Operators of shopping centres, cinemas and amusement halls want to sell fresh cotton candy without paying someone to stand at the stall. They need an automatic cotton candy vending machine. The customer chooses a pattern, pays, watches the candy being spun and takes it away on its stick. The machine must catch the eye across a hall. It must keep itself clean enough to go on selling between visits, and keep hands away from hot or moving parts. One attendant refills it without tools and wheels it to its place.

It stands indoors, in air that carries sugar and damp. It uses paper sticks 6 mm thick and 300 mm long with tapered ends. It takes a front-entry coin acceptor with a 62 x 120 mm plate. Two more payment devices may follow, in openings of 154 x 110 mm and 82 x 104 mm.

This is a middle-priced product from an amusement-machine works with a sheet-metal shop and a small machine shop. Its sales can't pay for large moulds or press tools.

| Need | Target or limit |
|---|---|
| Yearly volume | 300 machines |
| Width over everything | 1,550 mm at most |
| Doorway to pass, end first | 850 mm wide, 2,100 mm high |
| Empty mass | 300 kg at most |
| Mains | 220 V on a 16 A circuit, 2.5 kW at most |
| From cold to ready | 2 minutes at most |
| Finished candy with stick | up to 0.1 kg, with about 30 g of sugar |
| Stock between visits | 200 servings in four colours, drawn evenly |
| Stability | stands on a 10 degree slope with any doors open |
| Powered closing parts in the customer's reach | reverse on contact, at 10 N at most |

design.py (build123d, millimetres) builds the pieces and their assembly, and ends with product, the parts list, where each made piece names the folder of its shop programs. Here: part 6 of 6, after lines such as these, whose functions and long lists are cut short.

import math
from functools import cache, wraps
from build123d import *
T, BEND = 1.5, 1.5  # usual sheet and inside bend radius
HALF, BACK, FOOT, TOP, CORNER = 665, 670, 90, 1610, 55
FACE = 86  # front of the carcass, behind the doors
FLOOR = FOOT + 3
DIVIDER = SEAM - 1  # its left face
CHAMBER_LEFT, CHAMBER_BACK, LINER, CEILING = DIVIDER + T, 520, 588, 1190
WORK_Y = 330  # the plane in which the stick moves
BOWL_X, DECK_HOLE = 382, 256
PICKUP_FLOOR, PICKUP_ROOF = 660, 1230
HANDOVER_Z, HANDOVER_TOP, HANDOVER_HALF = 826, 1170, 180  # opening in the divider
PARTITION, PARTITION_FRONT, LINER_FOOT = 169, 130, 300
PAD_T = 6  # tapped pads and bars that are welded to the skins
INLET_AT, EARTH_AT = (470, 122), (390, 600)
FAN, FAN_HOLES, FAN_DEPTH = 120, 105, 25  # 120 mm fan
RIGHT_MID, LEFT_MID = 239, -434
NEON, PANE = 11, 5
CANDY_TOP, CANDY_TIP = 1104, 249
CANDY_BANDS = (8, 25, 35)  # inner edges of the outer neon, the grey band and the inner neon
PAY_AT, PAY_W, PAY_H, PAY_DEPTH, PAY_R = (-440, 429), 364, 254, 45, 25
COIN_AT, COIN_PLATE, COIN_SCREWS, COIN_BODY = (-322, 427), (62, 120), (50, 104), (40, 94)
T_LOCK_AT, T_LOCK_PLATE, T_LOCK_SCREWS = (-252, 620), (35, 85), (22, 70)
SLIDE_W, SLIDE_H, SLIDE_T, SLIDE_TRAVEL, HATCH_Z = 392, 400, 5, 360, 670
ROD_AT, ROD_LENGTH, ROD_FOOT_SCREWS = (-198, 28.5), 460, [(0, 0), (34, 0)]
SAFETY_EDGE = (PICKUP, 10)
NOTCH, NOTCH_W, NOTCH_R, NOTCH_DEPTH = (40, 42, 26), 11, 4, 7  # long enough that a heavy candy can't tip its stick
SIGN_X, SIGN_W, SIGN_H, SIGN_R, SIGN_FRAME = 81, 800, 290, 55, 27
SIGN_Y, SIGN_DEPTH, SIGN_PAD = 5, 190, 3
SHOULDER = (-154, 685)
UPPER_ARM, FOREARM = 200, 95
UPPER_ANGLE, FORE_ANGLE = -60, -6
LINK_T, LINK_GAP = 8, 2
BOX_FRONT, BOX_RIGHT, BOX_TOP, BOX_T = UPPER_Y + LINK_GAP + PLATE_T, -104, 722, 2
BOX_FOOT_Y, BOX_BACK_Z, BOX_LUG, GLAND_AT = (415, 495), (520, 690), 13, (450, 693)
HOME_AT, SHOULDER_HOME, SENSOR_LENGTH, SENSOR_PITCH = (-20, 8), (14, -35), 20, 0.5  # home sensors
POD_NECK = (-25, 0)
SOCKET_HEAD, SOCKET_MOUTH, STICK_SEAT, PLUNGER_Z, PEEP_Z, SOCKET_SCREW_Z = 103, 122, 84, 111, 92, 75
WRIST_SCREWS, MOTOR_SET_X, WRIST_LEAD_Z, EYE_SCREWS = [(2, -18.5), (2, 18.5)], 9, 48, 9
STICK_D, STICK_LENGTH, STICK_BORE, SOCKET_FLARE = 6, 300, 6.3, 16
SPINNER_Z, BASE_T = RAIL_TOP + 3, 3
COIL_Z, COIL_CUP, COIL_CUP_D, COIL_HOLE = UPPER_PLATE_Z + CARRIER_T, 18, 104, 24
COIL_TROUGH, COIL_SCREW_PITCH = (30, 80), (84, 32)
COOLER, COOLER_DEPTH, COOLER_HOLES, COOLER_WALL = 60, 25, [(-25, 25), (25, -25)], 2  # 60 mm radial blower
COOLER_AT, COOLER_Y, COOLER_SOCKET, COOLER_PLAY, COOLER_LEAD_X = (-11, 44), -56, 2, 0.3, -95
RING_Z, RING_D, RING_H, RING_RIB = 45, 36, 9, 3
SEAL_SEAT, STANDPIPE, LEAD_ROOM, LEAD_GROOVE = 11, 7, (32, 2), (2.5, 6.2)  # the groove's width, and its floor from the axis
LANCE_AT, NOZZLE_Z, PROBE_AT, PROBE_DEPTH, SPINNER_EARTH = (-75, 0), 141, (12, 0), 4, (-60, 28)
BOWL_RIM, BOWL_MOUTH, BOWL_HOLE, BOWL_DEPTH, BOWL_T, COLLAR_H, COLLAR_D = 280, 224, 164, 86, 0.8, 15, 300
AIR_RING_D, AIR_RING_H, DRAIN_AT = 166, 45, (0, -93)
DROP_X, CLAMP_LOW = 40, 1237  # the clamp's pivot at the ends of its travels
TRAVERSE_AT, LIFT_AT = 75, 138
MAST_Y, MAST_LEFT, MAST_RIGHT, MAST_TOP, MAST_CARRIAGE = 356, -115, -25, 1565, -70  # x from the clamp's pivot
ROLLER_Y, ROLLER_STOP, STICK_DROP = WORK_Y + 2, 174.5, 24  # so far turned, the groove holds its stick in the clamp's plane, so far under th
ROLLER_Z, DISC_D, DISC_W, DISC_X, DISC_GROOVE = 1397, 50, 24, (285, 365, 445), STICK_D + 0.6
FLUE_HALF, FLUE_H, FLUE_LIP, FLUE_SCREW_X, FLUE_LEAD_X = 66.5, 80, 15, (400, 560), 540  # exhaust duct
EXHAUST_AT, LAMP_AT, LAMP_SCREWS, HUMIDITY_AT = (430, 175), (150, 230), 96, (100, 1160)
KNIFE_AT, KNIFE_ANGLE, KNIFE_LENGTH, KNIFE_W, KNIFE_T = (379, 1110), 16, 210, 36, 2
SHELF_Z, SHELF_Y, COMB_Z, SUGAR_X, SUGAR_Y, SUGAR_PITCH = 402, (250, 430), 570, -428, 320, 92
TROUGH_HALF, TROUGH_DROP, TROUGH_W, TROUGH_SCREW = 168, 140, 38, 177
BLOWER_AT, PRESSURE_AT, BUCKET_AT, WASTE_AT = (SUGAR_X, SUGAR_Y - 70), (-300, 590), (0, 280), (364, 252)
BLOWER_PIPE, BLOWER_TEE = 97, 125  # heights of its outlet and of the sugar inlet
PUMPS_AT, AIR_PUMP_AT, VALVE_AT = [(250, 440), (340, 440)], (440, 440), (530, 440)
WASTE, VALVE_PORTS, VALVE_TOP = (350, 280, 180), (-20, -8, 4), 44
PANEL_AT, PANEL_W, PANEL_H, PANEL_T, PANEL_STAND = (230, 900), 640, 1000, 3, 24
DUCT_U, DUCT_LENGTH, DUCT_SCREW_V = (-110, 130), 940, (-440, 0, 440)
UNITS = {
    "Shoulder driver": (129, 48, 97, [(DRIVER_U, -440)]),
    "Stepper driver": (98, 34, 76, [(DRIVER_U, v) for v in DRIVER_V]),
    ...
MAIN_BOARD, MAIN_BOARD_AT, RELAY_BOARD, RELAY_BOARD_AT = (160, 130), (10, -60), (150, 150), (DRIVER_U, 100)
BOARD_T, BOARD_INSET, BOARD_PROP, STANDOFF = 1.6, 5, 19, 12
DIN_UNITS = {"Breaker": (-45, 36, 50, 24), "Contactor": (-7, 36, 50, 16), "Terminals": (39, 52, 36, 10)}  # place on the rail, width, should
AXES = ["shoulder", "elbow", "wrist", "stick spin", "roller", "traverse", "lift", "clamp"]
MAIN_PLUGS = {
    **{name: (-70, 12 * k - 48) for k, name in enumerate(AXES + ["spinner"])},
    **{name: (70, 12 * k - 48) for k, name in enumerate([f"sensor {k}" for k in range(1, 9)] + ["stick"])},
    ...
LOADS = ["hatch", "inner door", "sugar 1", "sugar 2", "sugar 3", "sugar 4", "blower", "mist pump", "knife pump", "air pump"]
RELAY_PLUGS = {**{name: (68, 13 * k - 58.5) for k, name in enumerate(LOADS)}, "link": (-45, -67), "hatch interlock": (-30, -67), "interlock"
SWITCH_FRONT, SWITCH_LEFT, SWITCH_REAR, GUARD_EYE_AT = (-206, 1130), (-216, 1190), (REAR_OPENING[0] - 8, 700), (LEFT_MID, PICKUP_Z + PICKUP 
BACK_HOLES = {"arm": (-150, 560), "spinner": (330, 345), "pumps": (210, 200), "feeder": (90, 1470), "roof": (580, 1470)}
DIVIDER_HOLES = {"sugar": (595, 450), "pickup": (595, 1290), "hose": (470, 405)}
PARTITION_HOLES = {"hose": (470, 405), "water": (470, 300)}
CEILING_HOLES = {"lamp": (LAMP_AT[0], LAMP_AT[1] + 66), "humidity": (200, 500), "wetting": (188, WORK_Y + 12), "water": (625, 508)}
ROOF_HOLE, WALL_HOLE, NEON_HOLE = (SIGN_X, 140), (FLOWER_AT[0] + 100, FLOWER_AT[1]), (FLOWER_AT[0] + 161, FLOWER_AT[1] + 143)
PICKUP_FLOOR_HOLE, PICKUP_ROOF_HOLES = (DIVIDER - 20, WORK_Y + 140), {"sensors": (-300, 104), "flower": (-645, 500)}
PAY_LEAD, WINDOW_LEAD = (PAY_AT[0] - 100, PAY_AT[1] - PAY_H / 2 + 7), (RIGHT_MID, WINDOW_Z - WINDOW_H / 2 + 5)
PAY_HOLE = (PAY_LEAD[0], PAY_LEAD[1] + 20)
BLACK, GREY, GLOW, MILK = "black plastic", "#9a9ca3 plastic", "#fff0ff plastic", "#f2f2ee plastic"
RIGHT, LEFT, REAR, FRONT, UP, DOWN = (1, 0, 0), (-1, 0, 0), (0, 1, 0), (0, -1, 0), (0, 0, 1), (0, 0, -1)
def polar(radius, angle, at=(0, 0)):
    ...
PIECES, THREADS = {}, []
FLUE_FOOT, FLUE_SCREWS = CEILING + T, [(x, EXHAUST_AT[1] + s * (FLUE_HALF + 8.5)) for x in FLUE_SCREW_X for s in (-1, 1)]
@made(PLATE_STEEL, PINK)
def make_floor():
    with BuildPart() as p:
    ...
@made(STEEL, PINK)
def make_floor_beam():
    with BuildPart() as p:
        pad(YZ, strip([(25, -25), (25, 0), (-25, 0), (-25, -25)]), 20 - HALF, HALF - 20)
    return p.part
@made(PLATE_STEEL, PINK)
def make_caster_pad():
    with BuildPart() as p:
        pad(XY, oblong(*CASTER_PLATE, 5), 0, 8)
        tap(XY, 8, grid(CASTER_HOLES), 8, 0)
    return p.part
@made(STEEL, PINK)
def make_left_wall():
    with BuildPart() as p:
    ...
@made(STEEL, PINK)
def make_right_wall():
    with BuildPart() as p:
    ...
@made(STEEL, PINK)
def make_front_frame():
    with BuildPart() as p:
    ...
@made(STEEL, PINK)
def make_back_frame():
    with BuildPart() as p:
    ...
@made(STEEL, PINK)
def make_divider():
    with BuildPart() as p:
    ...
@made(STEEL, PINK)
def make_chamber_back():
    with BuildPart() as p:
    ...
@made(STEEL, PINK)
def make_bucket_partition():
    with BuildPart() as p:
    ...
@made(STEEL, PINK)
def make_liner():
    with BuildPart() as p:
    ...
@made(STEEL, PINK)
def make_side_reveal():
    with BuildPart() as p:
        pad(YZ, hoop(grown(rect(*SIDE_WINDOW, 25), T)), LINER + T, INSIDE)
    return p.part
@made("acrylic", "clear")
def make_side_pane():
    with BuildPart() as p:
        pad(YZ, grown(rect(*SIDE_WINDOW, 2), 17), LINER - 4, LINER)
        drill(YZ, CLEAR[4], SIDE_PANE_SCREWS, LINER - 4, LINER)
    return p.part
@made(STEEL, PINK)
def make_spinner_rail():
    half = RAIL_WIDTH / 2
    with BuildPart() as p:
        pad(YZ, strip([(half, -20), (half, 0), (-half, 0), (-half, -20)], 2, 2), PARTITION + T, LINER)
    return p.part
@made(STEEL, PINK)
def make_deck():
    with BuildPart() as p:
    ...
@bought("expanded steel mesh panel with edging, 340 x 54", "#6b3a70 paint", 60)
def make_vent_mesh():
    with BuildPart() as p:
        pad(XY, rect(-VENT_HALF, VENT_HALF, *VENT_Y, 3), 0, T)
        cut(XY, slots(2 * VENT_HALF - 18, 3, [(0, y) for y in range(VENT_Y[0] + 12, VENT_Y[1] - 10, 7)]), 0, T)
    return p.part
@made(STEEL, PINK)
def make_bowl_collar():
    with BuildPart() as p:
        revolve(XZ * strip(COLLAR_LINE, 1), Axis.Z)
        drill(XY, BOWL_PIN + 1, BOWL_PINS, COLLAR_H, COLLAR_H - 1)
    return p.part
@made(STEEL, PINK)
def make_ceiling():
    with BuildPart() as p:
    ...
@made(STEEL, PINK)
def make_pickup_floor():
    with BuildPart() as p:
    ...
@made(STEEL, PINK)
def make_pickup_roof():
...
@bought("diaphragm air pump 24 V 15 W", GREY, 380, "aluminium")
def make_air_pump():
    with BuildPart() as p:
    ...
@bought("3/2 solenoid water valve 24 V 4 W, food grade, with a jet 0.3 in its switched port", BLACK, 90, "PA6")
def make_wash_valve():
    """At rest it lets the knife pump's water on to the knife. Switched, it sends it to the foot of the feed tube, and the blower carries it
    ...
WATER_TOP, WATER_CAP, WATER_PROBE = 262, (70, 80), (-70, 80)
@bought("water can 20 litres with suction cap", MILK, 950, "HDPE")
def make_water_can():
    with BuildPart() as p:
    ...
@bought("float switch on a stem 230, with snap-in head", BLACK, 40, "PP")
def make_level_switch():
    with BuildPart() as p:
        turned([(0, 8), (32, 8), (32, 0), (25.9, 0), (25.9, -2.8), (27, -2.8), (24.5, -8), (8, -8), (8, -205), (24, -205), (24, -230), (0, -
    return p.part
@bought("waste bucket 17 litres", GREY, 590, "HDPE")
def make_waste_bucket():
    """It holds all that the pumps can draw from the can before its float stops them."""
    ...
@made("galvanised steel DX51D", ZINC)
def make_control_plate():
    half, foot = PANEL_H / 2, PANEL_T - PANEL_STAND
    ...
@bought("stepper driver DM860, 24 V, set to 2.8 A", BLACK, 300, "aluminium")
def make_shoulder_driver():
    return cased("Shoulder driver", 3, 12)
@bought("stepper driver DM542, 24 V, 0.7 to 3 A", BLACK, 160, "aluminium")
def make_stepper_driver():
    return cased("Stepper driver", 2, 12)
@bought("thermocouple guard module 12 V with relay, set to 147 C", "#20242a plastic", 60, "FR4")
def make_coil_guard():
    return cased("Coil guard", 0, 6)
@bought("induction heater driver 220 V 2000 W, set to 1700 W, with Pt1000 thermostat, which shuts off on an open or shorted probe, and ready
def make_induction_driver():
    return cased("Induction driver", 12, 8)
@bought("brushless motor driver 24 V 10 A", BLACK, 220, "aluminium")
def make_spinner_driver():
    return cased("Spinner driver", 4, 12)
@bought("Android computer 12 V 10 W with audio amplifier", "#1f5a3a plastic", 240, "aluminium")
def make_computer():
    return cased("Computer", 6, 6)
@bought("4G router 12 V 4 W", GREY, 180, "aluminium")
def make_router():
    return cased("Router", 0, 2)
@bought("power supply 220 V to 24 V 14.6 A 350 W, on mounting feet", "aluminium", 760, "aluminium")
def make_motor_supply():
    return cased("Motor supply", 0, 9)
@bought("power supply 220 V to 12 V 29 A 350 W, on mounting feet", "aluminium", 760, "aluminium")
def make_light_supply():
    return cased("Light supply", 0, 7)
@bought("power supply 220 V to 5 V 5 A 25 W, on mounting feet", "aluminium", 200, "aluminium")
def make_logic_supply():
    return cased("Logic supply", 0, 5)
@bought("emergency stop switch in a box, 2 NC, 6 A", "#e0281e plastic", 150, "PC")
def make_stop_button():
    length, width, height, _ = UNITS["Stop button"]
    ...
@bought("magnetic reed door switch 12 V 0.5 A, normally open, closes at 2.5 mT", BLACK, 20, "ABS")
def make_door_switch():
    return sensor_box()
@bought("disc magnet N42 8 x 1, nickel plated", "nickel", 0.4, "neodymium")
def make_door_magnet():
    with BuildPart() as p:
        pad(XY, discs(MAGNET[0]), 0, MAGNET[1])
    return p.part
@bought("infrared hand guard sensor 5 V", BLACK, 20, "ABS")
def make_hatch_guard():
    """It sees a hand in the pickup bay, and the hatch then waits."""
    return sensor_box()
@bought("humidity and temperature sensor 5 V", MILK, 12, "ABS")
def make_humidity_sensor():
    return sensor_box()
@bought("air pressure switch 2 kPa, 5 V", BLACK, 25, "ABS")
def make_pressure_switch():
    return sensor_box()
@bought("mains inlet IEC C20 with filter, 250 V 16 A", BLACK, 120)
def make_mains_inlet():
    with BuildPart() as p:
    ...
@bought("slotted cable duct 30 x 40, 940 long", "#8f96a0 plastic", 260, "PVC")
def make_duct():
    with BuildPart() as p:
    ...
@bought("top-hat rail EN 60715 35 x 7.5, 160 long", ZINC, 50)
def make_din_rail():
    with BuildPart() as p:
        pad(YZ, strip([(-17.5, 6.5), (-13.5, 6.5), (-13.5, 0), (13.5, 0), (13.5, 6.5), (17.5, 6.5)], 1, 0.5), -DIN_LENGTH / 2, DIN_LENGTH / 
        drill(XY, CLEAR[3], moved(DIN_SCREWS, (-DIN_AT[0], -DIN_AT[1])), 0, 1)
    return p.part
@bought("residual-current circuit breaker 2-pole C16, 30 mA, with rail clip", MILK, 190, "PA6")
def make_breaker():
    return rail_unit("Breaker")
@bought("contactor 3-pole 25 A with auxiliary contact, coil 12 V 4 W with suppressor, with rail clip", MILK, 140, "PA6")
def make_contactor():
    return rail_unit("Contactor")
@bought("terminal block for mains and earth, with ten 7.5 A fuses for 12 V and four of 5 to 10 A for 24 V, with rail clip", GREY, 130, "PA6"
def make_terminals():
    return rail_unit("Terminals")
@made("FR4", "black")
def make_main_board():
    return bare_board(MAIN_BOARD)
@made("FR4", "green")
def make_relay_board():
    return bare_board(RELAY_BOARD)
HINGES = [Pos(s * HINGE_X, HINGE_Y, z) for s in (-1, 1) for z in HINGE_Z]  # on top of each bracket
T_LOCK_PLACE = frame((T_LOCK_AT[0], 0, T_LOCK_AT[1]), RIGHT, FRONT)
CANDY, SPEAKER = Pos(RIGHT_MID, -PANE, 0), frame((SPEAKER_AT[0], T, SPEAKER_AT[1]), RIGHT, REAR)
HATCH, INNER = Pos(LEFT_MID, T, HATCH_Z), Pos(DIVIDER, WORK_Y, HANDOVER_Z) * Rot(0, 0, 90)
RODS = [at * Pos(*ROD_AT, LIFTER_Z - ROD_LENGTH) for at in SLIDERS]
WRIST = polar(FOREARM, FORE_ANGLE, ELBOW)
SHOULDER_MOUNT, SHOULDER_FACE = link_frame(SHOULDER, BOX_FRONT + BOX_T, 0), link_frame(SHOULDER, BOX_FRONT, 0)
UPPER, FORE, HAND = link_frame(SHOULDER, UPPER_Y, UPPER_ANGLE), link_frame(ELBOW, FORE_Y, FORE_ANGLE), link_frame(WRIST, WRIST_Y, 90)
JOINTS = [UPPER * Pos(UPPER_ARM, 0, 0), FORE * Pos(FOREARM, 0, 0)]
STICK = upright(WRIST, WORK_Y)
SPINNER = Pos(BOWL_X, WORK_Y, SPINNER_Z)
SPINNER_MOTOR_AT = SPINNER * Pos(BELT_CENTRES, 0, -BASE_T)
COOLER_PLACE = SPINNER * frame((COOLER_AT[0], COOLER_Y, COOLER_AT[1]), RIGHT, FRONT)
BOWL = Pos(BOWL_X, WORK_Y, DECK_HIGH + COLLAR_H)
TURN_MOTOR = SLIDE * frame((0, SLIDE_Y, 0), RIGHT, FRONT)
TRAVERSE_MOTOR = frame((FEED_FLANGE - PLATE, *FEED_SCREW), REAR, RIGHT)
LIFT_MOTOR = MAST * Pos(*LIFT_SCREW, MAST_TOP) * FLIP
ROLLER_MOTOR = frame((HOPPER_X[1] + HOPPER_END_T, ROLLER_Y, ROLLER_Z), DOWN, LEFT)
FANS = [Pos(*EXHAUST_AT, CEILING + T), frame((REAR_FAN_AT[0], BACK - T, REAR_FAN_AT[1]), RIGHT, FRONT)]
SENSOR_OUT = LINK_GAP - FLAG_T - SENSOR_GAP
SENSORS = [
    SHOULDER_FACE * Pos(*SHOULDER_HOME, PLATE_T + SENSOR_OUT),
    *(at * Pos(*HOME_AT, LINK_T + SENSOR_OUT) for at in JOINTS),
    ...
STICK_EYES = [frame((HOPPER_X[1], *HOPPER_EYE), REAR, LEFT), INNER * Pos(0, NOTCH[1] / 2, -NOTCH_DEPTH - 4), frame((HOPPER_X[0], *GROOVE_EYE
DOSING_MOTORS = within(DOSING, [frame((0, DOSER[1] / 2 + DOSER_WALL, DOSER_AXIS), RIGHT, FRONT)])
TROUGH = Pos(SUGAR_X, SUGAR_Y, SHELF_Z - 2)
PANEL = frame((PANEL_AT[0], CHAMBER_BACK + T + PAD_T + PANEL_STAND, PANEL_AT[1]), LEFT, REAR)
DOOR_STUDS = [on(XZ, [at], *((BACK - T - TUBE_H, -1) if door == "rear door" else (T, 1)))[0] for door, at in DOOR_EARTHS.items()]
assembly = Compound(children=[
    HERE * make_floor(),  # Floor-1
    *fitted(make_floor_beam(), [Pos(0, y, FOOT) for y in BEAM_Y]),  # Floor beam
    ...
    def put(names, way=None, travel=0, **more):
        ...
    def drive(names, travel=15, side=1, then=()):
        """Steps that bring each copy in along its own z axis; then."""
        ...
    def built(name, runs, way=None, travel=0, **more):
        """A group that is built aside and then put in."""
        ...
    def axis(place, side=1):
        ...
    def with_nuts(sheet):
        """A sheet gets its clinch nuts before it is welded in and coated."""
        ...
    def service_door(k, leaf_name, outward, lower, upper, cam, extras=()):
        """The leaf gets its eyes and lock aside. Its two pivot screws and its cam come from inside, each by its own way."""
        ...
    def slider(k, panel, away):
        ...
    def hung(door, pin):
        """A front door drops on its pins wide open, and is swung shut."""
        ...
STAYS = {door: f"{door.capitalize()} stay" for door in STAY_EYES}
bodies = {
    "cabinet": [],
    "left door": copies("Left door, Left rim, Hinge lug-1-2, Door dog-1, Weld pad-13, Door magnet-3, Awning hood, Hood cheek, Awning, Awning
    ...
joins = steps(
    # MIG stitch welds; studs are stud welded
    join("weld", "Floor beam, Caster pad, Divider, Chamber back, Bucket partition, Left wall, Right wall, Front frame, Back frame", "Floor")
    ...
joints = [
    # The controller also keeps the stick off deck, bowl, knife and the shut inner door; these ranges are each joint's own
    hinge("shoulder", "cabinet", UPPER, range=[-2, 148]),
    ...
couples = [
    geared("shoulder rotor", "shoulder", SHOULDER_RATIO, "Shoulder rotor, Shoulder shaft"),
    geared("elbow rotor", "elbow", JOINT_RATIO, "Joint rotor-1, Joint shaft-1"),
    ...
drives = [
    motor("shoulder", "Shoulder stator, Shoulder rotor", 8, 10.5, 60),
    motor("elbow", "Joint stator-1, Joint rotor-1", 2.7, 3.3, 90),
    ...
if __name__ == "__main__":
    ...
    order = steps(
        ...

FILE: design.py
        built("feeder", [
            put("Feeder bed"), put("Traverse rail, Traverse carriage", UP, 20), drive("Rail screw-1-4"), drive("Barrel sensor-4", 25, -1), drive("Sensor nut-1", 22),
            built("mast", [
                with_nuts("Mast"), put("Lift rail, Lift carriage", FRONT, 20), drive("Rail screw-5-8"), drive("Barrel sensor-5", 25, -1), drive("Sensor nut-2"), drive("Traverse flag"),
                built("slide", [put("Lift slide"), drive("Barrel sensor-6", 25), drive("Sensor nut-3", 20), put("Lift flag", FRONT, 15), drive("Lift flag screw"), put("Small stator-2, Small rotor-2", REAR, 25), drive("Turn motor screw"),
                                built("clamp", [put("Stick clamp"), drive("Clamp plunger")], FRONT, 20), drive("Clamp set screw")], FRONT, 70), drive("Carriage screw-5-8"),
                put("Lift stator, Lift screw, Lift nut", UP, 370), drive("Stepper screw-5-8"), drive("Nut screw-3-4"),
            ], UP, 30),
            drive("Carriage screw-1-4"), put("Traverse stator, Traverse screw, Traverse nut", LEFT, 200), drive("Stepper screw-1-4"), drive("Nut screw-1-2"),
        ], turn={"at": [0, MAST_Y - 66, CEILING + T], "axis": list(RIGHT), "angle": 75}, path=[[0, 0, 30], [0, -420, 0]]),
        drive("Bed screw"),
        built("hopper", [
            put("Hopper right"), put("Hopper side", LEFT, 30), put("Roller shield", LEFT, 30), put("Hopper left", LEFT, 30),
            put("Roller stator, Roller rotor", RIGHT, 30), drive("Roller motor screw"), drive("Stick eye-1, Stick eye-3", 25, -1), drive("Sensor nut-4-5", 20),
            put("Stick disc", (0, 0.894, -0.447), 90), put("Roller bush", LEFT, 15), put("Roller shaft", LEFT, 320), drive("Shaft set screw"), drive("Disc set screw", 30),
        ], path=[[0, -100, 0], [0, 0, -20], [0, -350, 0]]),
        drive("Hopper screw", then=[[0, 0, -40]]),
        # electrics
        built("controls", [
            put("Control plate"), drive("Standoff", 15, -1),
            put("Shoulder driver, Stepper driver, Coil guard, Induction driver, Spinner driver, Computer, Router, Motor supply, Light supply, Logic supply, Stop button, Duct, Din rail", REAR, 30), drive("Panel screw"),
            put("Breaker", LEFT, 146), put("Contactor", LEFT, 108), put("Terminals", LEFT, 70), put("Main board, Relay board", REAR, 20), drive("Board screw"),
        ], REAR, 180),
        drive("Plate screw"), put("Mains inlet", REAR, 65), drive("Inlet screw"),
        # side light and band
        put("Flower lamp", LEFT, 20),
        built("flower", [put("Flower face"), put("Flower rim", RIGHT, 20), put("Flower post", RIGHT, 70), built("stem", [put("Stem face"), put("Stem rim", RIGHT, 20)], DOWN, 40),
                         put("Flower lens", RIGHT, 80), put("Flower neon", RIGHT, 30)], LEFT, 40),
        built("band", [put("Band"), put("Band cheek-1", FRONT, 20), put("Band cheek-2", REAR, 20), put("Band post", RIGHT, 25)], LEFT, 160),
        drive("Side light screw", 100, then=[[0, 0, -20]]),
        # doors
        service_door(4, "Rear door", REAR, [[0, -35, 0], [-60, 0, 35], [0, 15, 0]], [[0, -35, 0], [0, 0, -1130], [-60, 0, 0], [0, 15, 0]], [[0, 0, -565], [0, -10, 0], [660, 0, 0], [0, 10, 0]],
                     [put("Door stile, Door eye-21", FRONT, 30), put("Door rib", FRONT, 40), drive("Door earth stud-3"), drive("Earth washer-4"), drive("Earth nut-4"), drive("Door magnet-2"), put("Fan frame-2, Fan wheel-2", FRONT, 30), drive("Fan screw-5-8")]),
        put("Waste bucket", path=[[0, 0, 35], [0, -300, 0]]),
        service_door(2, "Right deck door", FRONT, [[0, 18, 0], [0, 0, 168], [-470, 0, 0]], [[0, 18, 0], [-470, 0, 0]], [[-100, 0, 0]]),
        service_door(1, "Left deck door", FRONT, [[0, 60, 0], [-130, 0, 0]], [[0, 60, 0], [-130, 0, 0]], [[-420, 0, 0]]),
        service_door(3, "Side hatch", LEFT, [[100, 0, 0]], [[100, 0, 0]], [[50, 0, 0]]),
        built("right door", [
            put("Right door"), put("Right rim", REAR, 100), put("Window reveal-1", REAR, 100), put("Window reveal-2", REAR, 100), put("Hinge lug-3-4, Door dog-2", REAR, 50), drive("Weld pad-1-4, Speaker ring, Door earth stud-2"),
            put("Door eye-14", REAR, 20), drive("Earth washer-3"), drive("Earth nut-3"), drive("Door magnet-1"),
            put("Display gasket", REAR, 100), put("Display, Speaker", REAR, 100), drive("Display screw"), put("Name lamp", REAR, 80), put("Name diffuser", FRONT, 20), put("Name panel", FRONT, 20),
            put("Window pane", FRONT, 20), drive("Pane screw"), drive("Pane nut", 90), put("Candy outline", FRONT, 20), put("Window neon, Outer candy neon, Inner candy neon", FRONT, 20),
        ], **hung("right door", HINGES[2])),
        built("left door", [
            put("Left door"), put("Left rim", REAR, 100), put("Hinge lug-1-2, Door dog-1", REAR, 50), put("Rod foot-1", REAR, 100), drive("Weld pad-5-6, Door earth stud-1"), put("Guide bar-1-2, Door eye-13", REAR, 100),
            put("Weld pad-13", REAR, 20), drive("Earth washer-2"), drive("Earth nut-2"), drive("Door magnet-3"), drive("Grommet-11"),
            built("hood", [with_nuts("Awning hood"), put("Hood cheek", REAR, 90)], FRONT, 30), put("Awning", FRONT, 30), drive("Awning screw"),
            built("pay box", [with_nuts("Pay face"), put("Pay rim", REAR, 20), put("Pay post", REAR, 50), put("Pay neon", FRONT, 20)], FRONT, 30), drive("Pay screw"),
            put("Cash box", REAR, 90), drive("Cash screw"),
            built("hatch", slider(1, "Hatch panel", REAR) + [put("Hatch edge", DOWN, 20)], REAR, 100), put("Keeper-1-3", REAR, 100), put("Keeper-4", path=[[0, 20, 0], [-30, 0, 0], [0, 80, 0]]), drive("Keeper screw-1-8"),
            put("Rod case-1, Push rod-1", path=[[30, 0, 0], [0, 80, 0]]), drive("Rod foot screw-1-2"), drive("Rod end screw-1"),
        ], **hung("left door", HINGES[0])),
        put("Handle barrel, Handle, Key", FRONT, 110, turn={**axis(T_LOCK_PLACE, -1), "angle": 90}), drive("Handle screw"),
        drive("Handle nut", 20, then=[[COIN_AT[0] - T_LOCK_AT[0], 0, 0], [0, 0, COIN_AT[1] - T_LOCK_AT[1]], [0, -100, 0]]),  # the fitter opens the door for them
        put("Coin acceptor", FRONT, 130), drive("Coin screw"),
        put(", ".join(STAYS.values()), in_place="threaded"),  # and knotted
        # sign
        built("sign", [put("Sign rim"), put("Sign frame", FRONT, 20), put("Sign lug", REAR, 30), drive("Grommet-10"), put("Half mirror", REAR, 200),
                       put("Sign strip", in_place="threaded")], UP, 30),  # the strip is stuck round inside the rim
        drive("Sign bolt"),
        built("sign back", [put("Sign back"), put("Sign mirror", FRONT, 20)], REAR, 30), drive("Sign back screw"),
    )

    def arm_pose(upper, fore, stick):
        """Joint values from the angles that the links and the stick make with +x."""
        return {"shoulder": upper - UPPER_ANGLE, "elbow": fore - upper - FORE_ANGLE + UPPER_ANGLE, "wrist": stick - fore - 90 + FORE_ANGLE}

    def wrist_at(x, z, stick):
        """The pose that has the wrist's axis there, with the elbow low."""
        dx, dz = x - SHOULDER[0], z - SHOULDER[1]
        bend = math.acos((dx * dx + dz * dz - UPPER_ARM ** 2 - FOREARM ** 2) / (2 * UPPER_ARM * FOREARM))
        upper = math.atan2(dz, dx) - math.atan2(FOREARM * math.sin(bend), UPPER_ARM + FOREARM * math.cos(bend))
        return {joint: round(value, 2) for joint, value in arm_pose(math.degrees(upper), math.degrees(upper + bend), stick).items()}

    HOME, WIND_X = arm_pose(UPPER_ANGLE, FORE_ANGLE, 90), BOWL_X + 60 - STICK_SEAT - STICK_LENGTH
    GIVE_X, GIVE_Z = CHAMBER_LEFT + 8.5 + SOCKET_MOUTH, HANDOVER_Z - NOTCH_DEPTH + STICK_D / 2 + 0.3
    show = [
        {"light": True, "move": {"roller": ROLLER_STOP, "clamp": 90, "traverse": 75, "lift": ROLLER_Z - STICK_DROP - CLAMP_LOW - LIFT_AT, "sugar 1": 360}, "seconds": 0.8},
        {"move": {"lift": -20}, "seconds": 0.2},
        {"move": {**wrist_at(WIND_X, 685, 0), "spinner": 720, "traverse": -75, "clamp": 0}, "seconds": 1.2},
        {"move": {**wrist_at(WIND_X + 10, 675, 4), "stick spin": 720, "spinner": 2880, "sugar 2": 720, "lift": -130}, "seconds": 1.5, "steady": True},
        {"move": {**arm_pose(0, 35, 42), "stick spin": 1440, "spinner": 3600, "lift": 0}, "seconds": 1},
        {"move": {**HOME, "inner door": SLIDE_TRAVEL}, "seconds": 1},
        *({"move": wrist_at(*pose), "seconds": 0.3} for pose in ((70, 740, 115), (20, 850, 140), (-30, 860, 165), (GIVE_X, GIVE_Z + 12, 180), (GIVE_X, GIVE_Z, 180))),
        {"move": {"inner door": 0}, "seconds": 0.5},
        *({"move": {**wrist_at(GIVE_X + back, GIVE_Z, 180), "stick": back}, "seconds": 0.1} for back in (10, 20, 30, 40)),
        {"move": {"hatch": SLIDE_TRAVEL}, "seconds": 0.7},
    ]

    # ======== Cables and hoses ========
    EARTH, SIGNAL, HOSE = "#9bc431 plastic", "#7d8188 plastic", "#e4eaee plastic"
    GLAND_LOOP, ELBOW_BOW, LIFT_LOOPS = 55, (40, -25, JOINT_BACK - 57), [(100, 455, 1305), (108, 450, 1295)]  # slack for the whole ranges of shoulder, elbow and lift
    BUNDLES = {}

    def cable(d, *way, finish="black rubber"):
        """A cable through corners, which it rounds at 3.5 diameters. A name passes it on to that body; a pair of place and direction is a point of a free loop."""
        body, nodes, through = "cabinet", [], []
        for item in way:
            if isinstance(item, str):
                body = item
            else:
                nodes.append((body, Vector(item[0]), Vector(item[1])) if isinstance(item, list) else (body, Vector(item), None))
        for k, (body, at, heading) in enumerate(nodes):
            legs = [b[1] - a[1] for a, b in zip(nodes[max(k - 1, 0):k + 1], nodes[max(k - 1, 0) + 1:k + 2])]
            if heading is not None or len(legs) == 1:
                through.append((body, at, legs[0] if heading is None else heading))
            else:
                reach = min(3.5 * d * math.tan(math.radians(min(legs[0].get_angle(legs[1]), 120) / 2)) + 1, *(0.48 * leg.length for leg in legs))
                through += [(body, at + leg.normalized() * (s * reach), leg) for s, leg in zip((-1, 1), legs)]
        return {"d": d, "finish": finish, "through": [[body, [round(c, 1) for c in at], [round(c, 3) for c in heading.normalized()]] for body, at, heading in through]}

    def spot(place, x=0, y=0, z=0):
        return (place * Pos(x, y, z)).position

    def lane(bundle, radius):
        """The next free place across a bundle."""
        k = BUNDLES[bundle] = BUNDLES.get(bundle, -1) + 1
        return polar(radius * math.sqrt((k % 14 + 0.5) / 14), 137.5 * k)

    def port(name, along, k=0):
        """A terminal of a unit on the control plate; along runs from -1 to 1."""
        if name in DIN_UNITS:
            return spot(DIN, DIN_UNITS[name][0] + 0.35 * along * DIN_UNITS[name][1], 32 * k, DIN_UNITS[name][2])  # k: 1 the upper row, -1 the lower
        length, width, height, spots = UNITS[name]
        return spot(PANEL, spots[k][0] + 0.39 * along * length, spots[k][1] + width / 2 - 6, height - (0 if name == "Stop button" else 8))

    def driver(name, along):
        return port("Spinner driver", along) if name == "spinner" else port("Shoulder driver", along) if name == "shoulder" else port("Stepper driver", along, AXES.index(name) - 1)

    def plug(name):
        return spot(PANEL * Pos(*MAIN_BOARD_AT, STANDOFF - PANEL_T), *MAIN_PLUGS[name], BOARD_T)

    def relay(name):
        return spot(PANEL * Pos(*RELAY_BOARD_AT, STANDOFF - PANEL_T), *RELAY_PLUGS[name], BOARD_T)

    def fuse(k):
        """A way of the 12 V terminals."""
        return port("Terminals", k / 4.5 - 1, 1)

    def branch(k):
        """A fused way of the 24 V terminals."""
        return port("Terminals", 0.2 * k - 0.85, -1)

    def ducted(end, near, z):
        """From a terminal over the edge of the duct that is nearest to x = near, and along it to that height."""
        u = min(DUCT_U, key=lambda u: abs(PANEL_AT[0] - u - (end.X if abs(end.X - PANEL_AT[0]) > 100 else near)))
        across, deep = lane(u, 10)
        x, y, high = PANEL_AT[0] - u + across, PANEL.position.Y + 22 + deep, max(end.Y + 22, PANEL.position.Y + 62)
        way = [end, (end.X, high, end.Z), (x, high, end.Z), (x, y, end.Z + math.copysign(30, z - end.Z))]
        return way + [(x, y, z)] * (abs(z - end.Z) > 45)

    def wire(d, a, b, finish=SIGNAL):
        """Between two terminals of the control plate."""
        there = ducted(a, b.X, b.Z)
        back = ducted(b, there[-1][0], a.Z)
        if abs(there[-1][0] - back[-1][0]) > 50:
            z = PANEL_AT[1] + math.copysign(PANEL_H / 2, a.Z + b.Z - 2 * PANEL_AT[1])
            return cable(d, *ducted(a, b.X, z), *ducted(b, b.X, z)[::-1], finish=finish)
        if abs(a.Z - b.Z) < 110:
            high = max(there[1][1], back[1][1])
            return cable(d, a, (a.X, high, a.Z), (b.X, high, b.Z), b, finish=finish)
        return cable(d, *there[:4], *back[3::-1], finish=finish)

    def passing(hole):
        """Two points through a bushing, from the control bay outward."""
        p, q = lane(hole, 11)
        if hole in BACK_HOLES:
            x, z = BACK_HOLES[hole]
            return [(x + p, y, z + q) for y in (CHAMBER_BACK + 50, CHAMBER_BACK - 25)]
        y, z = DIVIDER_HOLES[hole]
        return [(x, y + p, z + q) for x in (DIVIDER + 55, DIVIDER - 40)]

    def lead(d, end, hole, *rest, finish=SIGNAL):
        """From a terminal down or up its duct, through a bushing and on."""
        inside, outside = passing(hole)
        way = ducted(end, inside[0], PANEL_AT[1] + math.copysign(PANEL_H / 2, inside[2] - PANEL_AT[1]))
        across = [(inside[0], *way[-1][1:])] * (abs(inside[0] - way[-1][0]) > 40)
        return cable(d, *way, *across, inside, outside, *rest, finish=finish)

    def to_arm(d, end, *rest):
        """Up the shoulder box and out of its gland."""
        p, q = lane("gland", 9)
        y, z = GLAND_AT[0] + p, GLAND_AT[1] + q
        return lead(d, end, "arm", (BOX_RIGHT - 16, y, z - 90), (BOX_RIGHT - 16, y, z), [(BOX_RIGHT + GLAND_LOOP, y, z), RIGHT], *rest, finish="black rubber")

    def tie(k, side):
        """Through the saddle behind a motor pod."""
        return [("shoulder", "elbow")[k], [spot(JOINTS[k], 0, 0, JOINT_BACK - 22 - side), Plane(JOINTS[k]).x_dir]]

    def past_elbow(side):
        """Through the elbow's saddle, and on in a bow behind the forearm."""
        return [*tie(0, side), "elbow", [spot(FORE, *ELBOW_BOW) + Vector(0, side, 0), Plane(FORE).x_dir]]

    def into_pod(k, side, *end):
        neck = [spot(JOINTS[k], POD_NECK[0] - 0.6, side, JOINT_BACK - POD_NECK_LENGTH - 6), FRONT]
        return [("shoulder", "elbow")[k], neck, spot(JOINTS[k], POD_NECK[0] - 0.6, side, JOINT_BACK + 2), *(spot(JOINTS[k], *at) for at in end)]

    def tail(k, on=0):
        """The end of a barrel sensor, or a point so far beyond it."""
        return spot((SENSORS + STICK_EYES)[k - 1], 0, 0, -SENSOR_LENGTH - on)

    def to_left_door(d, end, k, *rest, finish="black rubber"):
        x, z = 20 - HALF + 4 * k, 500 - 6 * k
        return lead(d, end, "sugar", (x, 595, z), (x, 160, z), [(x + 45, 100, z), FRONT], "left door", [(x + 60, 55, z - 110), DOWN], *rest, finish=finish)

    def to_right_door(d, end, k, *rest, finish="black rubber"):
        z = BACK_HOLES["roof"][1] - 7 * k
        return lead(d, end, "roof", [(LINER - 14, 110, z), FRONT], "right door", [(LINER + 30, 60 - 5 * k, z - 150), DOWN], *rest, finish=finish)

    def to_spinner(d, end, x, y, *rest, finish=SIGNAL):
        """Up behind the rear rail."""
        return lead(d, end, "spinner", (BOWL_X + x, WORK_Y + 112, BACK_HOLES["spinner"][1]), (BOWL_X + x, WORK_Y + 112, SPINNER_Z + y), *rest, finish=finish)

    def to_coil(d, end, x, z, finish):
        y, high = 61, COIL_Z + COIL_LEAD_Z + z
        return to_spinner(d, end, 3 * x, 50, spot(SPINNER, x, y, 50), spot(SPINNER, x, y, high), spot(SPINNER, x, COIL_TROUGH[1] / 2 - 0.2, high), finish=finish)

    def down_through(hole, z, by=0):
        return [(hole[0] + by, hole[1], z + s * 22) for s in (1, -1)]

    def across_partition(hole, by, way=1):
        y, z = PARTITION_HOLES[hole]
        return [(PARTITION + s * way * 40, y + by, z) for s in (-1, 1)]

    def nipple(k, side):
        return Vector(PUMPS_AT[k][0] + 11 * side, PUMPS_AT[k][1] - 30, FLOOR + 66)

    def valve_port(k):
        """The wash valve's way to the head, its inlet, and its way to the knife."""
        return Vector(VALVE_AT[0], VALVE_AT[1] + VALVE_PORTS[k], FLOOR + VALVE_TOP)

    def onto(stud):
        """Down a door to the lug under that stud's nut."""
        return [stud.position + Plane(stud).z_dir * out + Vector(0, 0, up) for out, up in ((25, 60), (4, 25), (4, 5))]

    def riser(at, by):
        return [Vector(at) + Vector(0, 0, by), at]

    INLET, STUD = Vector(INLET_AT[0], BACK - 55, INLET_AT[1]), Vector(*EARTH_AT, FLOOR + 6)
    LANCE, BLOWER_END = spot(SPINNER, *LANCE_AT, -16), Vector(BLOWER_AT[0], BLOWER_AT[1] + 100, FLOOR + BLOWER_PIPE)
    CAN, FRONT_SWITCH = Vector(*BUCKET_AT, FLOOR + WATER_TOP), Vector(SWITCH_FRONT[0] - 12, FACE + T + 7, SWITCH_FRONT[1])
    REAR_SWITCH, FLOOR_LANE = Vector(SWITCH_REAR[0], BACK - T - 12, SWITCH_REAR[1]), FLOOR + 190
    LEFT_SWITCH, EDGE_LEAD = Vector(SWITCH_LEFT[0] - 12, FACE + T + 7, SWITCH_LEFT[1]), spot(HATCH, 8 - SAFETY_EDGE[0] / 2, PANEL_BACK, -SAFETY_EDGE[1] / 2)
    LIFT_PLUG, TURN_PLUG = spot(LIFT_MOTOR, 0, -21.1, -20), spot(TURN_MOTOR, 0, 0, -SMALL_LENGTH)

    def from_inlet(end, x):
        return [*ducted(end, x, PANEL_AT[1] - PANEL_H / 2), (x, BACK - 95, FLOOR_LANE)]

    def via_pickup_roof(name, by):
        x, y = PICKUP_ROOF_HOLES[name]
        return [(x + by, 595, 1290), (x + by, y, 1290), (x + by, y, PICKUP_ROOF - 40)]

    # Rails
    #   220 V 16 A: inlet with filter, residual-current breaker, terminals, and from these the three supplies. The contactor feeds the induction driver (7.7 A).
    #   24 V 14.6 A, motor supply, in four fused branches. The first (5 A fuse) goes over the stop button to the drivers of shoulder, elbow and wrist (3 A together).
    #     The contactor feeds the others: five stepper drivers (2 A; 5 A fuse), spinner driver (6.3 A; 10 A fuse) and relay board (4.5 A; 7.5 A fuse, and one for each load).
    #   12 V 29 A, light supply, through the fused terminals: lights (12 A), display, computer, router, fans, cooling blower, coin acceptor, coil guard and contactor coil (4.9 A).
    #   5 V 5 A, logic supply: main board and its sensors, and over the contactor's auxiliary contact the drivers' step inputs and the heater's enable.
    # Cores: 2 x 2.5 mm2 from the motor and light supplies to the terminals, and one of 2.5 over the contactor; 2 x 1 to spinner driver, relay board and window lights;
    #   3 x 1 in the spinner motor's lead; 2 x 0.5 to the other loads, which take 3 A at most.
    # Earth: inlet, floor stud, terminals; from there the control plate (by their rail), the spinner and the three doors that carry wiring.
    # Leads are tied at each bushing and saddle and end in plugs, hoses have ear clips, air and water meet in a tee under the lance, and the wash water enters the sugar hose by a non-return tee under the feed tube; none of these is drawn
    # Stop circuit: 12 V, stop button, switches of the rear, left and right doors, contactor coil. An open door drops the heater, the spinner, the feeder and the relays'
    #   loads, and breaks all step lines; the arm stands on its holding current and doesn't fall. The stop button's second contact cuts the arm's supply too.
    #   The main board reads the auxiliary contact: after a stop it keeps all outputs off until it is reset from the screen, and then homes each axis.
    # Drives: each of AXES has its stepper driver (step and direction from the main board) and a four-core lead. The spinner's driver has an eight-core lead,
    #   with the Hall sensors. Each of LOADS has its relay, the push rods two. No motor has a brake or an encoder.
    #   The wash valve switches with the air pump: after each serving these two, the knife pump and the blower rinse the head, and the blower then dries the tube.
    # Sliding doors: each rod reports both its ends to the main board. The relay that opens the hatch draws its coil current through the inner door's second "shut" contact,
    #   and the relay that opens the inner door through the hatch's.
    # Inputs of the main board: sensors 1 to 6 (home of shoulder, elbow, wrist, traverse, lift and clamp), 7 (hopper), 8 (pickup notch), 9 (the roller's groove),
    #   stick in socket, humidity, hatch guard, the hatch's safety edge, the rods' ends, head ready, run, blower pressure, water level and coin.
    #   The head's probe reaches the induction driver over the slip rings; the coil's thermocouple goes to the coil guard, whose relay lies in the heater's enable line.
    # The coil's cooling blower shares the fans' fuse and isn't switched, so it runs on after a stop.
    cables = [
        # mains and earth
        cable(8, *from_inlet(port("Breaker", 0, -1), INLET.X), (INLET.X, BACK - 95, INLET.Z), INLET),
        cable(3.5, INLET + Vector(-15, 0, 0), INLET + Vector(-15, -30, 0), STUD + Vector(30, 0, 0), STUD, finish=EARTH),
        cable(3.5, *from_inlet(port("Terminals", 1, -1), STUD.X - 40), STUD + Vector(-40, 0, 0), STUD, finish=EARTH),
        to_spinner(3.5, port("Terminals", 0.7, -1), SPINNER_EARTH[0] - 22, 20, spot(SPINNER, SPINNER_EARTH[0] - 22, SPINNER_EARTH[1], 8), spot(SPINNER, SPINNER_EARTH[0] - 4, SPINNER_EARTH[1], 2), finish=EARTH),
        to_left_door(3, port("Terminals", 0.85, -1), 4, *onto(DOOR_STUDS[0]), finish=EARTH), to_right_door(3, port("Terminals", 0.55, -1), 5, *onto(DOOR_STUDS[1]), finish=EARTH),
        cable(3, *ducted(port("Terminals", 0.4, -1), BOWL_X, PANEL_AT[1] + PANEL_H / 2), [(565, 590, 1390), RIGHT], "rear door", *onto(DOOR_STUDS[2]), finish=EARTH),
        *(wire(7, a, b, "black rubber") for a, b in [
            (port("Breaker", 0, 1), port("Contactor", 0, 1)), (port("Breaker", 0.8, 1), port("Terminals", -1, -1)), (port("Contactor", -0.7, -1), port("Induction driver", 1)),
            (port("Terminals", 0.2, -1), port("Motor supply", 1)), (port("Terminals", -0.5, -1), port("Light supply", 1)), (port("Terminals", 0, -1), port("Logic supply", 1))]),
        *(to_coil(3, port("Induction driver", -1 + 0.3 * k), 3.6 * k - 1.8, -1, "#f0ece0 plastic") for k in (0, 1)),
        # low-voltage supplies, signals and the stop circuit
        wire(8, port("Motor supply", -0.6), branch(0), "#b8281e plastic"),
        *(wire(4, a, b, "#b8281e plastic") for a, b in [
            (branch(0), port("Stop button", 0.4)), *((port("Stop button", -0.4), driver(name, 0.1)) for name in AXES[:3]),
            (port("Motor supply", -0.3), port("Contactor", -0.8, 1)), (port("Contactor", 0.7, -1), branch(1)), *((branch(1), driver(name, 0.1)) for name in AXES[3:])]),
        wire(5.5, branch(2), driver("spinner", 0.1), "#b8281e plastic"), wire(5.5, branch(3), relay("supply"), "#b8281e plastic"),
        wire(3, plug("run"), port("Contactor", 0.45, 1)), wire(3, plug("ready"), port("Induction driver", 0.7)),
        wire(8, port("Light supply", -1), fuse(0), "#b8281e plastic"), wire(4, port("Logic supply", -1), plug("supply"), "#b8281e plastic"),
        *(wire(4, fuse(1), port(name, 1), "#b8281e plastic") for name in ("Computer", "Router", "Coil guard", "Stop button")),
        *(wire(3, plug(name), driver(name, 0.8)) for name in AXES + ["spinner"]),
        wire(3.5, plug("relays"), relay("link")), wire(3, plug("computer"), port("Computer", -1)), wire(4, port("Computer", -0.6), port("Router", -0.5)),
        wire(3, plug("heater"), port("Coil guard", 0.3)), wire(3, port("Coil guard", -0.3), port("Induction driver", 0.4)),
        cable(3, port("Stop button", -1), port("Stop button", -1) + Vector(0, 24, 0), (-125, 625, 1300), REAR_SWITCH + Vector(0, -30, -8), REAR_SWITCH + Vector(0, 0, -8), finish=SIGNAL),
        cable(3, REAR_SWITCH + Vector(0, 0, 8), REAR_SWITCH + Vector(0, -30, 8), *passing("pickup"), *via_pickup_roof("sensors", 3), LEFT_SWITCH + Vector(0, 0, 5), finish=SIGNAL),
        cable(3, LEFT_SWITCH + Vector(0, 0, -6), LEFT_SWITCH + Vector(-30, 0, -6), FRONT_SWITCH + Vector(-40, 0, 5), FRONT_SWITCH + Vector(0, 0, 5), finish=SIGNAL),
        lead(3, port("Contactor", 0.9, 1), "pickup", *via_pickup_roof("sensors", 0), FRONT_SWITCH + Vector(-75, 0, -5), FRONT_SWITCH + Vector(0, 0, -5)),
        lead(3, plug("guard"), "pickup", *via_pickup_roof("sensors", -3), (GUARD_EYE_AT[0], FACE + 8, GUARD_EYE_AT[1] + 50), (GUARD_EYE_AT[0], FACE + 8, GUARD_EYE_AT[1] + 12)),
        # arm
        lead(5, driver("shoulder", -0.6), "arm", spot(SHOULDER_MOUNT, 0, -70, -85), spot(SHOULDER_MOUNT, 0, -28.5, -85)),
        lead(2.5, plug("sensor 1"), "arm", tail(1, 30), tail(1)),
        to_arm(4, driver("elbow", -0.6), *into_pod(0, -1.4, (-24.5, -1.4, JOINT_BACK + 12), (-21.1, -1.4, JOINT_BACK + 22))),
        to_arm(2.5, plug("sensor 2"), *into_pod(0, 2.2, (-25, HOME_AT[1], -30), (*HOME_AT, LINK_T + SENSOR_OUT - SENSOR_LENGTH))),
        to_arm(4, driver("wrist", -0.6), *past_elbow(0), *into_pod(1, -1.4, (-24.5, -1.4, JOINT_BACK + 12), (-21.1, -1.4, JOINT_BACK + 22))),
        to_arm(2.5, plug("sensor 3"), *past_elbow(4), *into_pod(1, 2.2, (-25, HOME_AT[1], -30), (*HOME_AT, LINK_T + SENSOR_OUT - SENSOR_LENGTH))),
        to_arm(4, driver("stick spin", -0.6), *past_elbow(8), *tie(1, 6), "wrist", [spot(HAND, WRIST_LEAD_Z, 0, -70), FRONT], spot(STICK, 0, 14, WRIST_LEAD_Z)),
        to_arm(2.5, plug("stick"), *past_elbow(12), *tie(1, 10), "wrist", [spot(HAND, WRIST_LEAD_Z + 5, 0, -70), FRONT], spot(EYE_AT, 0, 25, 14), spot(EYE_AT, 0, LINK_T / 2, 14)),
        # spinner
        lead(8, driver("spinner", -0.6), "spinner", spot(SPINNER_MOTOR_AT, 0, 110, -55), spot(SPINNER_MOTOR_AT, 0, 28.5, -55)),
        to_coil(2, port("Coil guard", -1), 0, 2.5, SIGNAL),
        to_spinner(4, port("Induction driver", 0), 75, 55, spot(SPINNER, 75, 0, 55), spot(SPINNER, 38, 0, 55), spot(SPINNER, 22, -17, 55), spot(SPINNER, 5, -32, 55)),
        *(cable(0.8, "spinner", *(spot(SPINNER, x, s * y, z) for x, y, z in (
            (PROBE_AT[0], 0.5, PROBE_Z), (PROBE_AT[0] - 2, 1.5, PROBE_Z - 1), (0, LEAD_GROOVE[1] + 0.6, PROBE_Z - 1), (0, LEAD_GROOVE[1] + 0.6, RING_LEAD_Z),
            (0, 19, RING_LEAD_Z), (0, RING_D / 2, RING_LEAD_Z + 2.2 * s))), finish=SIGNAL) for s in (-1, 1)),
        # stick feeder and ceiling
        lead(4, driver("roller", -0.6), "roof", spot(ROLLER_MOTOR, 0, 0, -25) + Vector(0, 70, 0), spot(ROLLER_MOTOR, 0, 0, -25) + Vector(0, 21.1, 0)),
        lead(2.5, plug("sensor 7"), "roof", tail(7, 25), tail(7)),
        lead(2.5, plug("sensor 9"), "feeder", (tail(9, 12).X, 495, 1470), tail(9, 12) + Vector(0, 0, 73), tail(9, 12), tail(9)),
        lead(4, driver("traverse", -0.6), "feeder", (-115, 495, 1330), *riser(spot(TRAVERSE_MOTOR, 0, 21.1, -20), 50)),
        lead(2.5, plug("sensor 4"), "feeder", tail(4, 25) + Vector(0, 38, 90), tail(4, 25), tail(4)),
        lead(4, driver("lift", -0.6), "feeder", [(70, 470, 1440), DOWN], "traverse", [LIFT_PLUG + Vector(0, 50, 0), FRONT], LIFT_PLUG),
        lead(2.5, plug("sensor 5"), "feeder", [(80, 470, 1440), DOWN], "traverse", [tail(5, 18) + Vector(0, 40, 0), FRONT], tail(5, 18), tail(5)),
        lead(4, driver("clamp", -0.6), "feeder", [LIFT_LOOPS[0], FRONT], "lift", [TURN_PLUG, FRONT]),
        lead(2.5, plug("sensor 6"), "feeder", [LIFT_LOOPS[1], FRONT], "lift", [tail(6, 30), FRONT], tail(6)),
        lead(3, plug("humidity"), "feeder", *down_through(CEILING_HOLES["humidity"], CEILING), (HUMIDITY_AT[0] + 50, CHAMBER_BACK - 7, HUMIDITY_AT[1] + 9), (HUMIDITY_AT[0] + 15, CHAMBER_BACK - 7, HUMIDITY_AT[1] + 9)),
        lead(4, fuse(2), "feeder", (200, 495, 1230), (200, CEILING_HOLES["lamp"][1], 1230), (*CEILING_HOLES["lamp"], CEILING + 30), (*CEILING_HOLES["lamp"], CEILING - 10), (LAMP_AT[0], LAMP_AT[1] + 39, CEILING - 10)),
        lead(4, fuse(3), "roof", (LINER - 14, EXHAUST_AT[1], 1330), *down_through((FLUE_LEAD_X, EXHAUST_AT[1]), FLUE_FOOT + FLUE_H), spot(FANS[0], FLUE_LEAD_X - EXHAUST_AT[0], 0, 15), spot(FANS[0], FAN / 2, 0, 15)),
        cable(4, *ducted(fuse(3), BOWL_X, PANEL_AT[1] + PANEL_H / 2), [(540, 590, 1350), DOWN], "rear door", [spot(FANS[1], 40, -110, 15), UP], spot(FANS[1], 40, -FAN / 2, 15), finish=SIGNAL),
        # sugar, inner door and water
        *(lead(4, relay(f"sugar {k}"), "sugar", spot(at, 0, 25, -200), spot(at, 0, 25, -100), spot(at, 0, 0, -80), spot(at, 0, 0, -56)) for k, at in enumerate(DOSING_MOTORS, 1)),
        lead(4, relay("blower"), "sugar", (-370, 560, FLOOR + 60), (-370, BLOWER_AT[1] + 25, FLOOR + 60), (BLOWER_AT[0] + 25, BLOWER_AT[1] + 25, FLOOR + 60)),
        lead(3, plug("pressure"), "sugar", *riser((PRESSURE_AT[0] + 6, PRESSURE_AT[1], FLOOR + 12), 300)),
        lead(4, relay("inner door"), "sugar", spot(RODS[1], 400, 0, 140), *riser(spot(RODS[1], *ROD_FOOT_SCREWS[1], 104), 36)),
        *(lead(2.5, end, "sugar", spot(RODS[1], 400, y, 150), *riser(spot(RODS[1], ROD_FOOT_SCREWS[1][0], y, 104), 44)) for end, y in ((plug("inner ends"), 5), (relay("interlock"), -5))),
        lead(2.5, plug("sensor 8"), "sugar", *down_through(PICKUP_FLOOR_HOLE, PICKUP_FLOOR)[::-1], tail(8, 40), tail(8)),
        *(lead(4, relay(name), "pumps", (x, y + 62, FLOOR + 85), (x, y + 62, FLOOR + 30), (x, y + 45, FLOOR + 30)) for name, (x, y) in zip(LOADS[7:], PUMPS_AT + [AIR_PUMP_AT])),
        lead(3, relay("air pump"), "pumps", (VALVE_AT[0], VALVE_AT[1] + 62, FLOOR + 125), (VALVE_AT[0], VALVE_AT[1] + 62, FLOOR + 20), (VALVE_AT[0], VALVE_AT[1] + 28, FLOOR + 20)),
        *(lead(2, plug("level") + Vector(k, 0, 0), "pumps", *across_partition("water", 9 + k, -1), (k - 70, 480, 385), *riser(CAN + Vector(WATER_PROBE[0] + k, WATER_PROBE[1], 8), 25)) for k in (-1.5, 1.5)),
        # doors and lights
        to_left_door(4, relay("hatch"), 0, *riser(spot(RODS[0], *ROD_FOOT_SCREWS[1], 104), 30)),
        to_left_door(2.5, plug("hatch ends"), 5, *riser(spot(RODS[0], ROD_FOOT_SCREWS[1][0], 6, 104), 30)),

        to_left_door(2.5, plug("edge"), 6, (-580, 70, 320), (-650, 70, 320), [(-650, 70, 840), UP], "hatch", [(-654, 45, EDGE_LEAD.Z + 15), DOWN],
                     (-654, 45, EDGE_LEAD.Z), (-654, 16, EDGE_LEAD.Z), EDGE_LEAD + Vector(0, 9.3, 0), EDGE_LEAD),
        *(to_left_door(3.5, end, k, (-570, 78, 345 + 6 * k), (COIN_AT[0] - 60, 60, 380 + 6 * k), (COIN_AT[0] - COIN_BODY[0] / 2, 60, 400 + 6 * k)) for k, end in ((1, plug("coin")), (2, fuse(4)))),
        to_left_door(4, fuse(5), 3, (PAY_HOLE[0], 40, PAY_HOLE[1]), (PAY_HOLE[0], -12, PAY_HOLE[1]), (PAY_LEAD[0], -30, PAY_LEAD[1]), (PAY_LEAD[0], -PAY_DEPTH, PAY_LEAD[1])),
        *(to_right_door(d, end, k, (LINER + 30, 40, 1260 - 8 * k), (RIGHT_MID + 190, 36, 1310 + 10 * k), (RIGHT_MID + 150, 36, 1310 + 10 * k)) for k, d, end in ((0, 6, port("Computer", 0)), (1, 4, fuse(6)))),
        to_right_door(3, port("Computer", 0.4), 2, (LINER, 60, 1270), spot(SPEAKER, 0, 0, 66), spot(SPEAKER, 0, 0, PAD_T + 36)),
        to_right_door(4, fuse(7), 3, (LINER + 30, 30, FOOT + 30), (RIGHT_MID + 320, 30, FOOT + 7), (RIGHT_MID + 280, 30, FOOT + 7)),
        to_right_door(5.5, fuse(8), 4, (LINER + 34, 40, 220), (WINDOW_LEAD[0], 30, 225), *((WINDOW_LEAD[0], y, WINDOW_LEAD[1] - 0.5) for y in (16, 0))),
        *(cable(1.2, "right door", *((RIGHT_MID + x, -PANE - 4, z) for z in ends), finish=MILK) for x in (-0.7, 0.7) for ends in ((CANDY_TIP - 3, CANDY_TIP + 1), (CANDY_TIP + CANDY_BANDS[0] - 1, CANDY_TIP + CANDY_BANDS[1] + 1))),
        lead(4, fuse(9), "roof", (LINER - 14, ROOF_HOLE[1], 1540), (*ROOF_HOLE, 1570), (*ROOF_HOLE, TOP + 25), (SIGN_X, SIGN_Y + 52, TOP + SIGN_PAD + 3)),
        lead(4, fuse(9), "pickup", *via_pickup_roof("flower", 2), (-645, *WALL_HOLE), (-HALF - 14, *WALL_HOLE), (-HALF - 5, WALL_HOLE[0] - 17, WALL_HOLE[1])),
        lead(4, fuse(9), "pickup", *via_pickup_roof("flower", -2), (-645, *NEON_HOLE), (-HALF - 4, *NEON_HOLE)),
        # the coil's cooling blower
        to_spinner(3, fuse(3), COOLER_LEAD_X, COOLER_AT[1], spot(COOLER_PLACE, COOLER_LEAD_X - COOLER_AT[0], 0, 20), spot(COOLER_PLACE, -COOLER / 2, 0, 20)),
        # the hatch's second "shut" contact, which lets the inner door open
        to_left_door(2.5, relay("hatch interlock"), -1, *riser(spot(RODS[0], ROD_FOOT_SCREWS[1][0], -6, 104), 30)),
        # hoses: sugar from the trough over the venturi to the head; water to the misting lance, and over the wash valve to the knife or the head; the bowl's drain
        cable(14, spot(TROUGH, 0, 0, -TROUGH_DROP - 25), (SUGAR_X, SUGAR_Y, FLOOR + BLOWER_TEE), finish=HOSE),
        cable(12, BLOWER_END, BLOWER_END + Vector(0, 120, 0), (DIVIDER - 100, *DIVIDER_HOLES["hose"]), (260, *PARTITION_HOLES["hose"]), (BOWL_X, 430, 305), spot(SPINNER, 0, 0, -93), spot(SPINNER, 0, 0, FEED_TUBE[0]), finish=HOSE),
        cable(4, BLOWER_END + Vector(12, -12, 0), BLOWER_END + Vector(122, -12, 0), *riser((PRESSURE_AT[0] - 6, PRESSURE_AT[1], FLOOR + 12), 60), finish=HOSE),
        *(cable(6, *riser(CAN + Vector(WATER_CAP[0] + 7 * k - 3.5, WATER_CAP[1], 18), 30)[::-1], (90, 447, 400), (90, 460, 300), *across_partition("water", -8 * k), *riser(nipple(k, -1), 70), finish=HOSE) for k in (0, 1)),
        cable(6, *riser(nipple(0, 1), 130)[::-1], *riser(LANCE, -50), finish=HOSE),
        cable(6, *riser((AIR_PUMP_AT[0], AIR_PUMP_AT[1] - 30, FLOOR + 86), 110)[::-1], LANCE + Vector(40, 30, -80), LANCE + Vector(0, 0, -15), finish=HOSE),
        cable(6, *riser(nipple(1, 1), 50)[::-1], (AIR_PUMP_AT[0], valve_port(1).Y, FLOOR + 116), *riser(valve_port(1), 72), finish=HOSE),
        cable(4, *riser(valve_port(0), 175)[::-1], (BOWL_X + 40, 400, 345), *(spot(SPINNER, 0, y, FEED_TUBE[0] - 2) for y in (40, FEED_TUBE_D / 2)), finish=HOSE),
        cable(4, *riser(valve_port(2), 78)[::-1], (*CEILING_HOLES["water"], 215), (*CEILING_HOLES["water"], 1240), (LINER - 14, 450, 1240), (260, 342, 1240), *down_through(CEILING_HOLES["wetting"], CEILING),
              (184, WORK_Y + 8, 1115), spot(Location(KNIFE), -150, 0, KNIFE_T / 2), finish=HOSE),
        cable(14, spot(BOWL, *DRAIN_AT, -BOWL_DEPTH - 25), (BOWL_X, WORK_Y + DRAIN_AT[1], FLOOR + 150), finish=HOSE),
    ]

    product = {
        "name": "Automatic cotton candy vending machine",
        "yearly": 300,
        "pieces": PIECES,
        "bodies": bodies,
        "joins": joins,
        "joints": joints,
        "couples": couples,
        "bends": [["Jaw buffer-1", "Stick-1"]],
        "slings": [[f"{stay}-1", "cabinet", door] for door, stay in STAYS.items()],
        "drives": drives,
        "tools": [{"on": "Socket-1", "at": [round(WRIST[0], 1), WORK_Y, round(WRIST[1] + STICK_SEAT + STICK_LENGTH * 3 / 4, 1)], "payload_kg": 0.1}],
        "cables": cables,
        "order": order,
        "show": show,
        "spec": {"grams": 250000, "volts": 220, "watts": 2500, "hot": {"Head cup-1": 185}, "flows": [
            {"of": "air", "bar": 0.05, "in": [BOWL_X, WORK_Y, SPINNER_Z + FEED_TUBE[0] + 2], "out": [BOWL_X, WORK_Y, SPINNER_Z + FEED_TUBE[1] - 2], "bore": 5},
            {"of": "water", "bar": 3, "in": [LANCE.X, LANCE.Y, LANCE.Z + 2], "out": [LANCE.X, LANCE.Y, SPINNER_Z + NOZZLE_Z - 5], "bore": 2.5}]},
    }
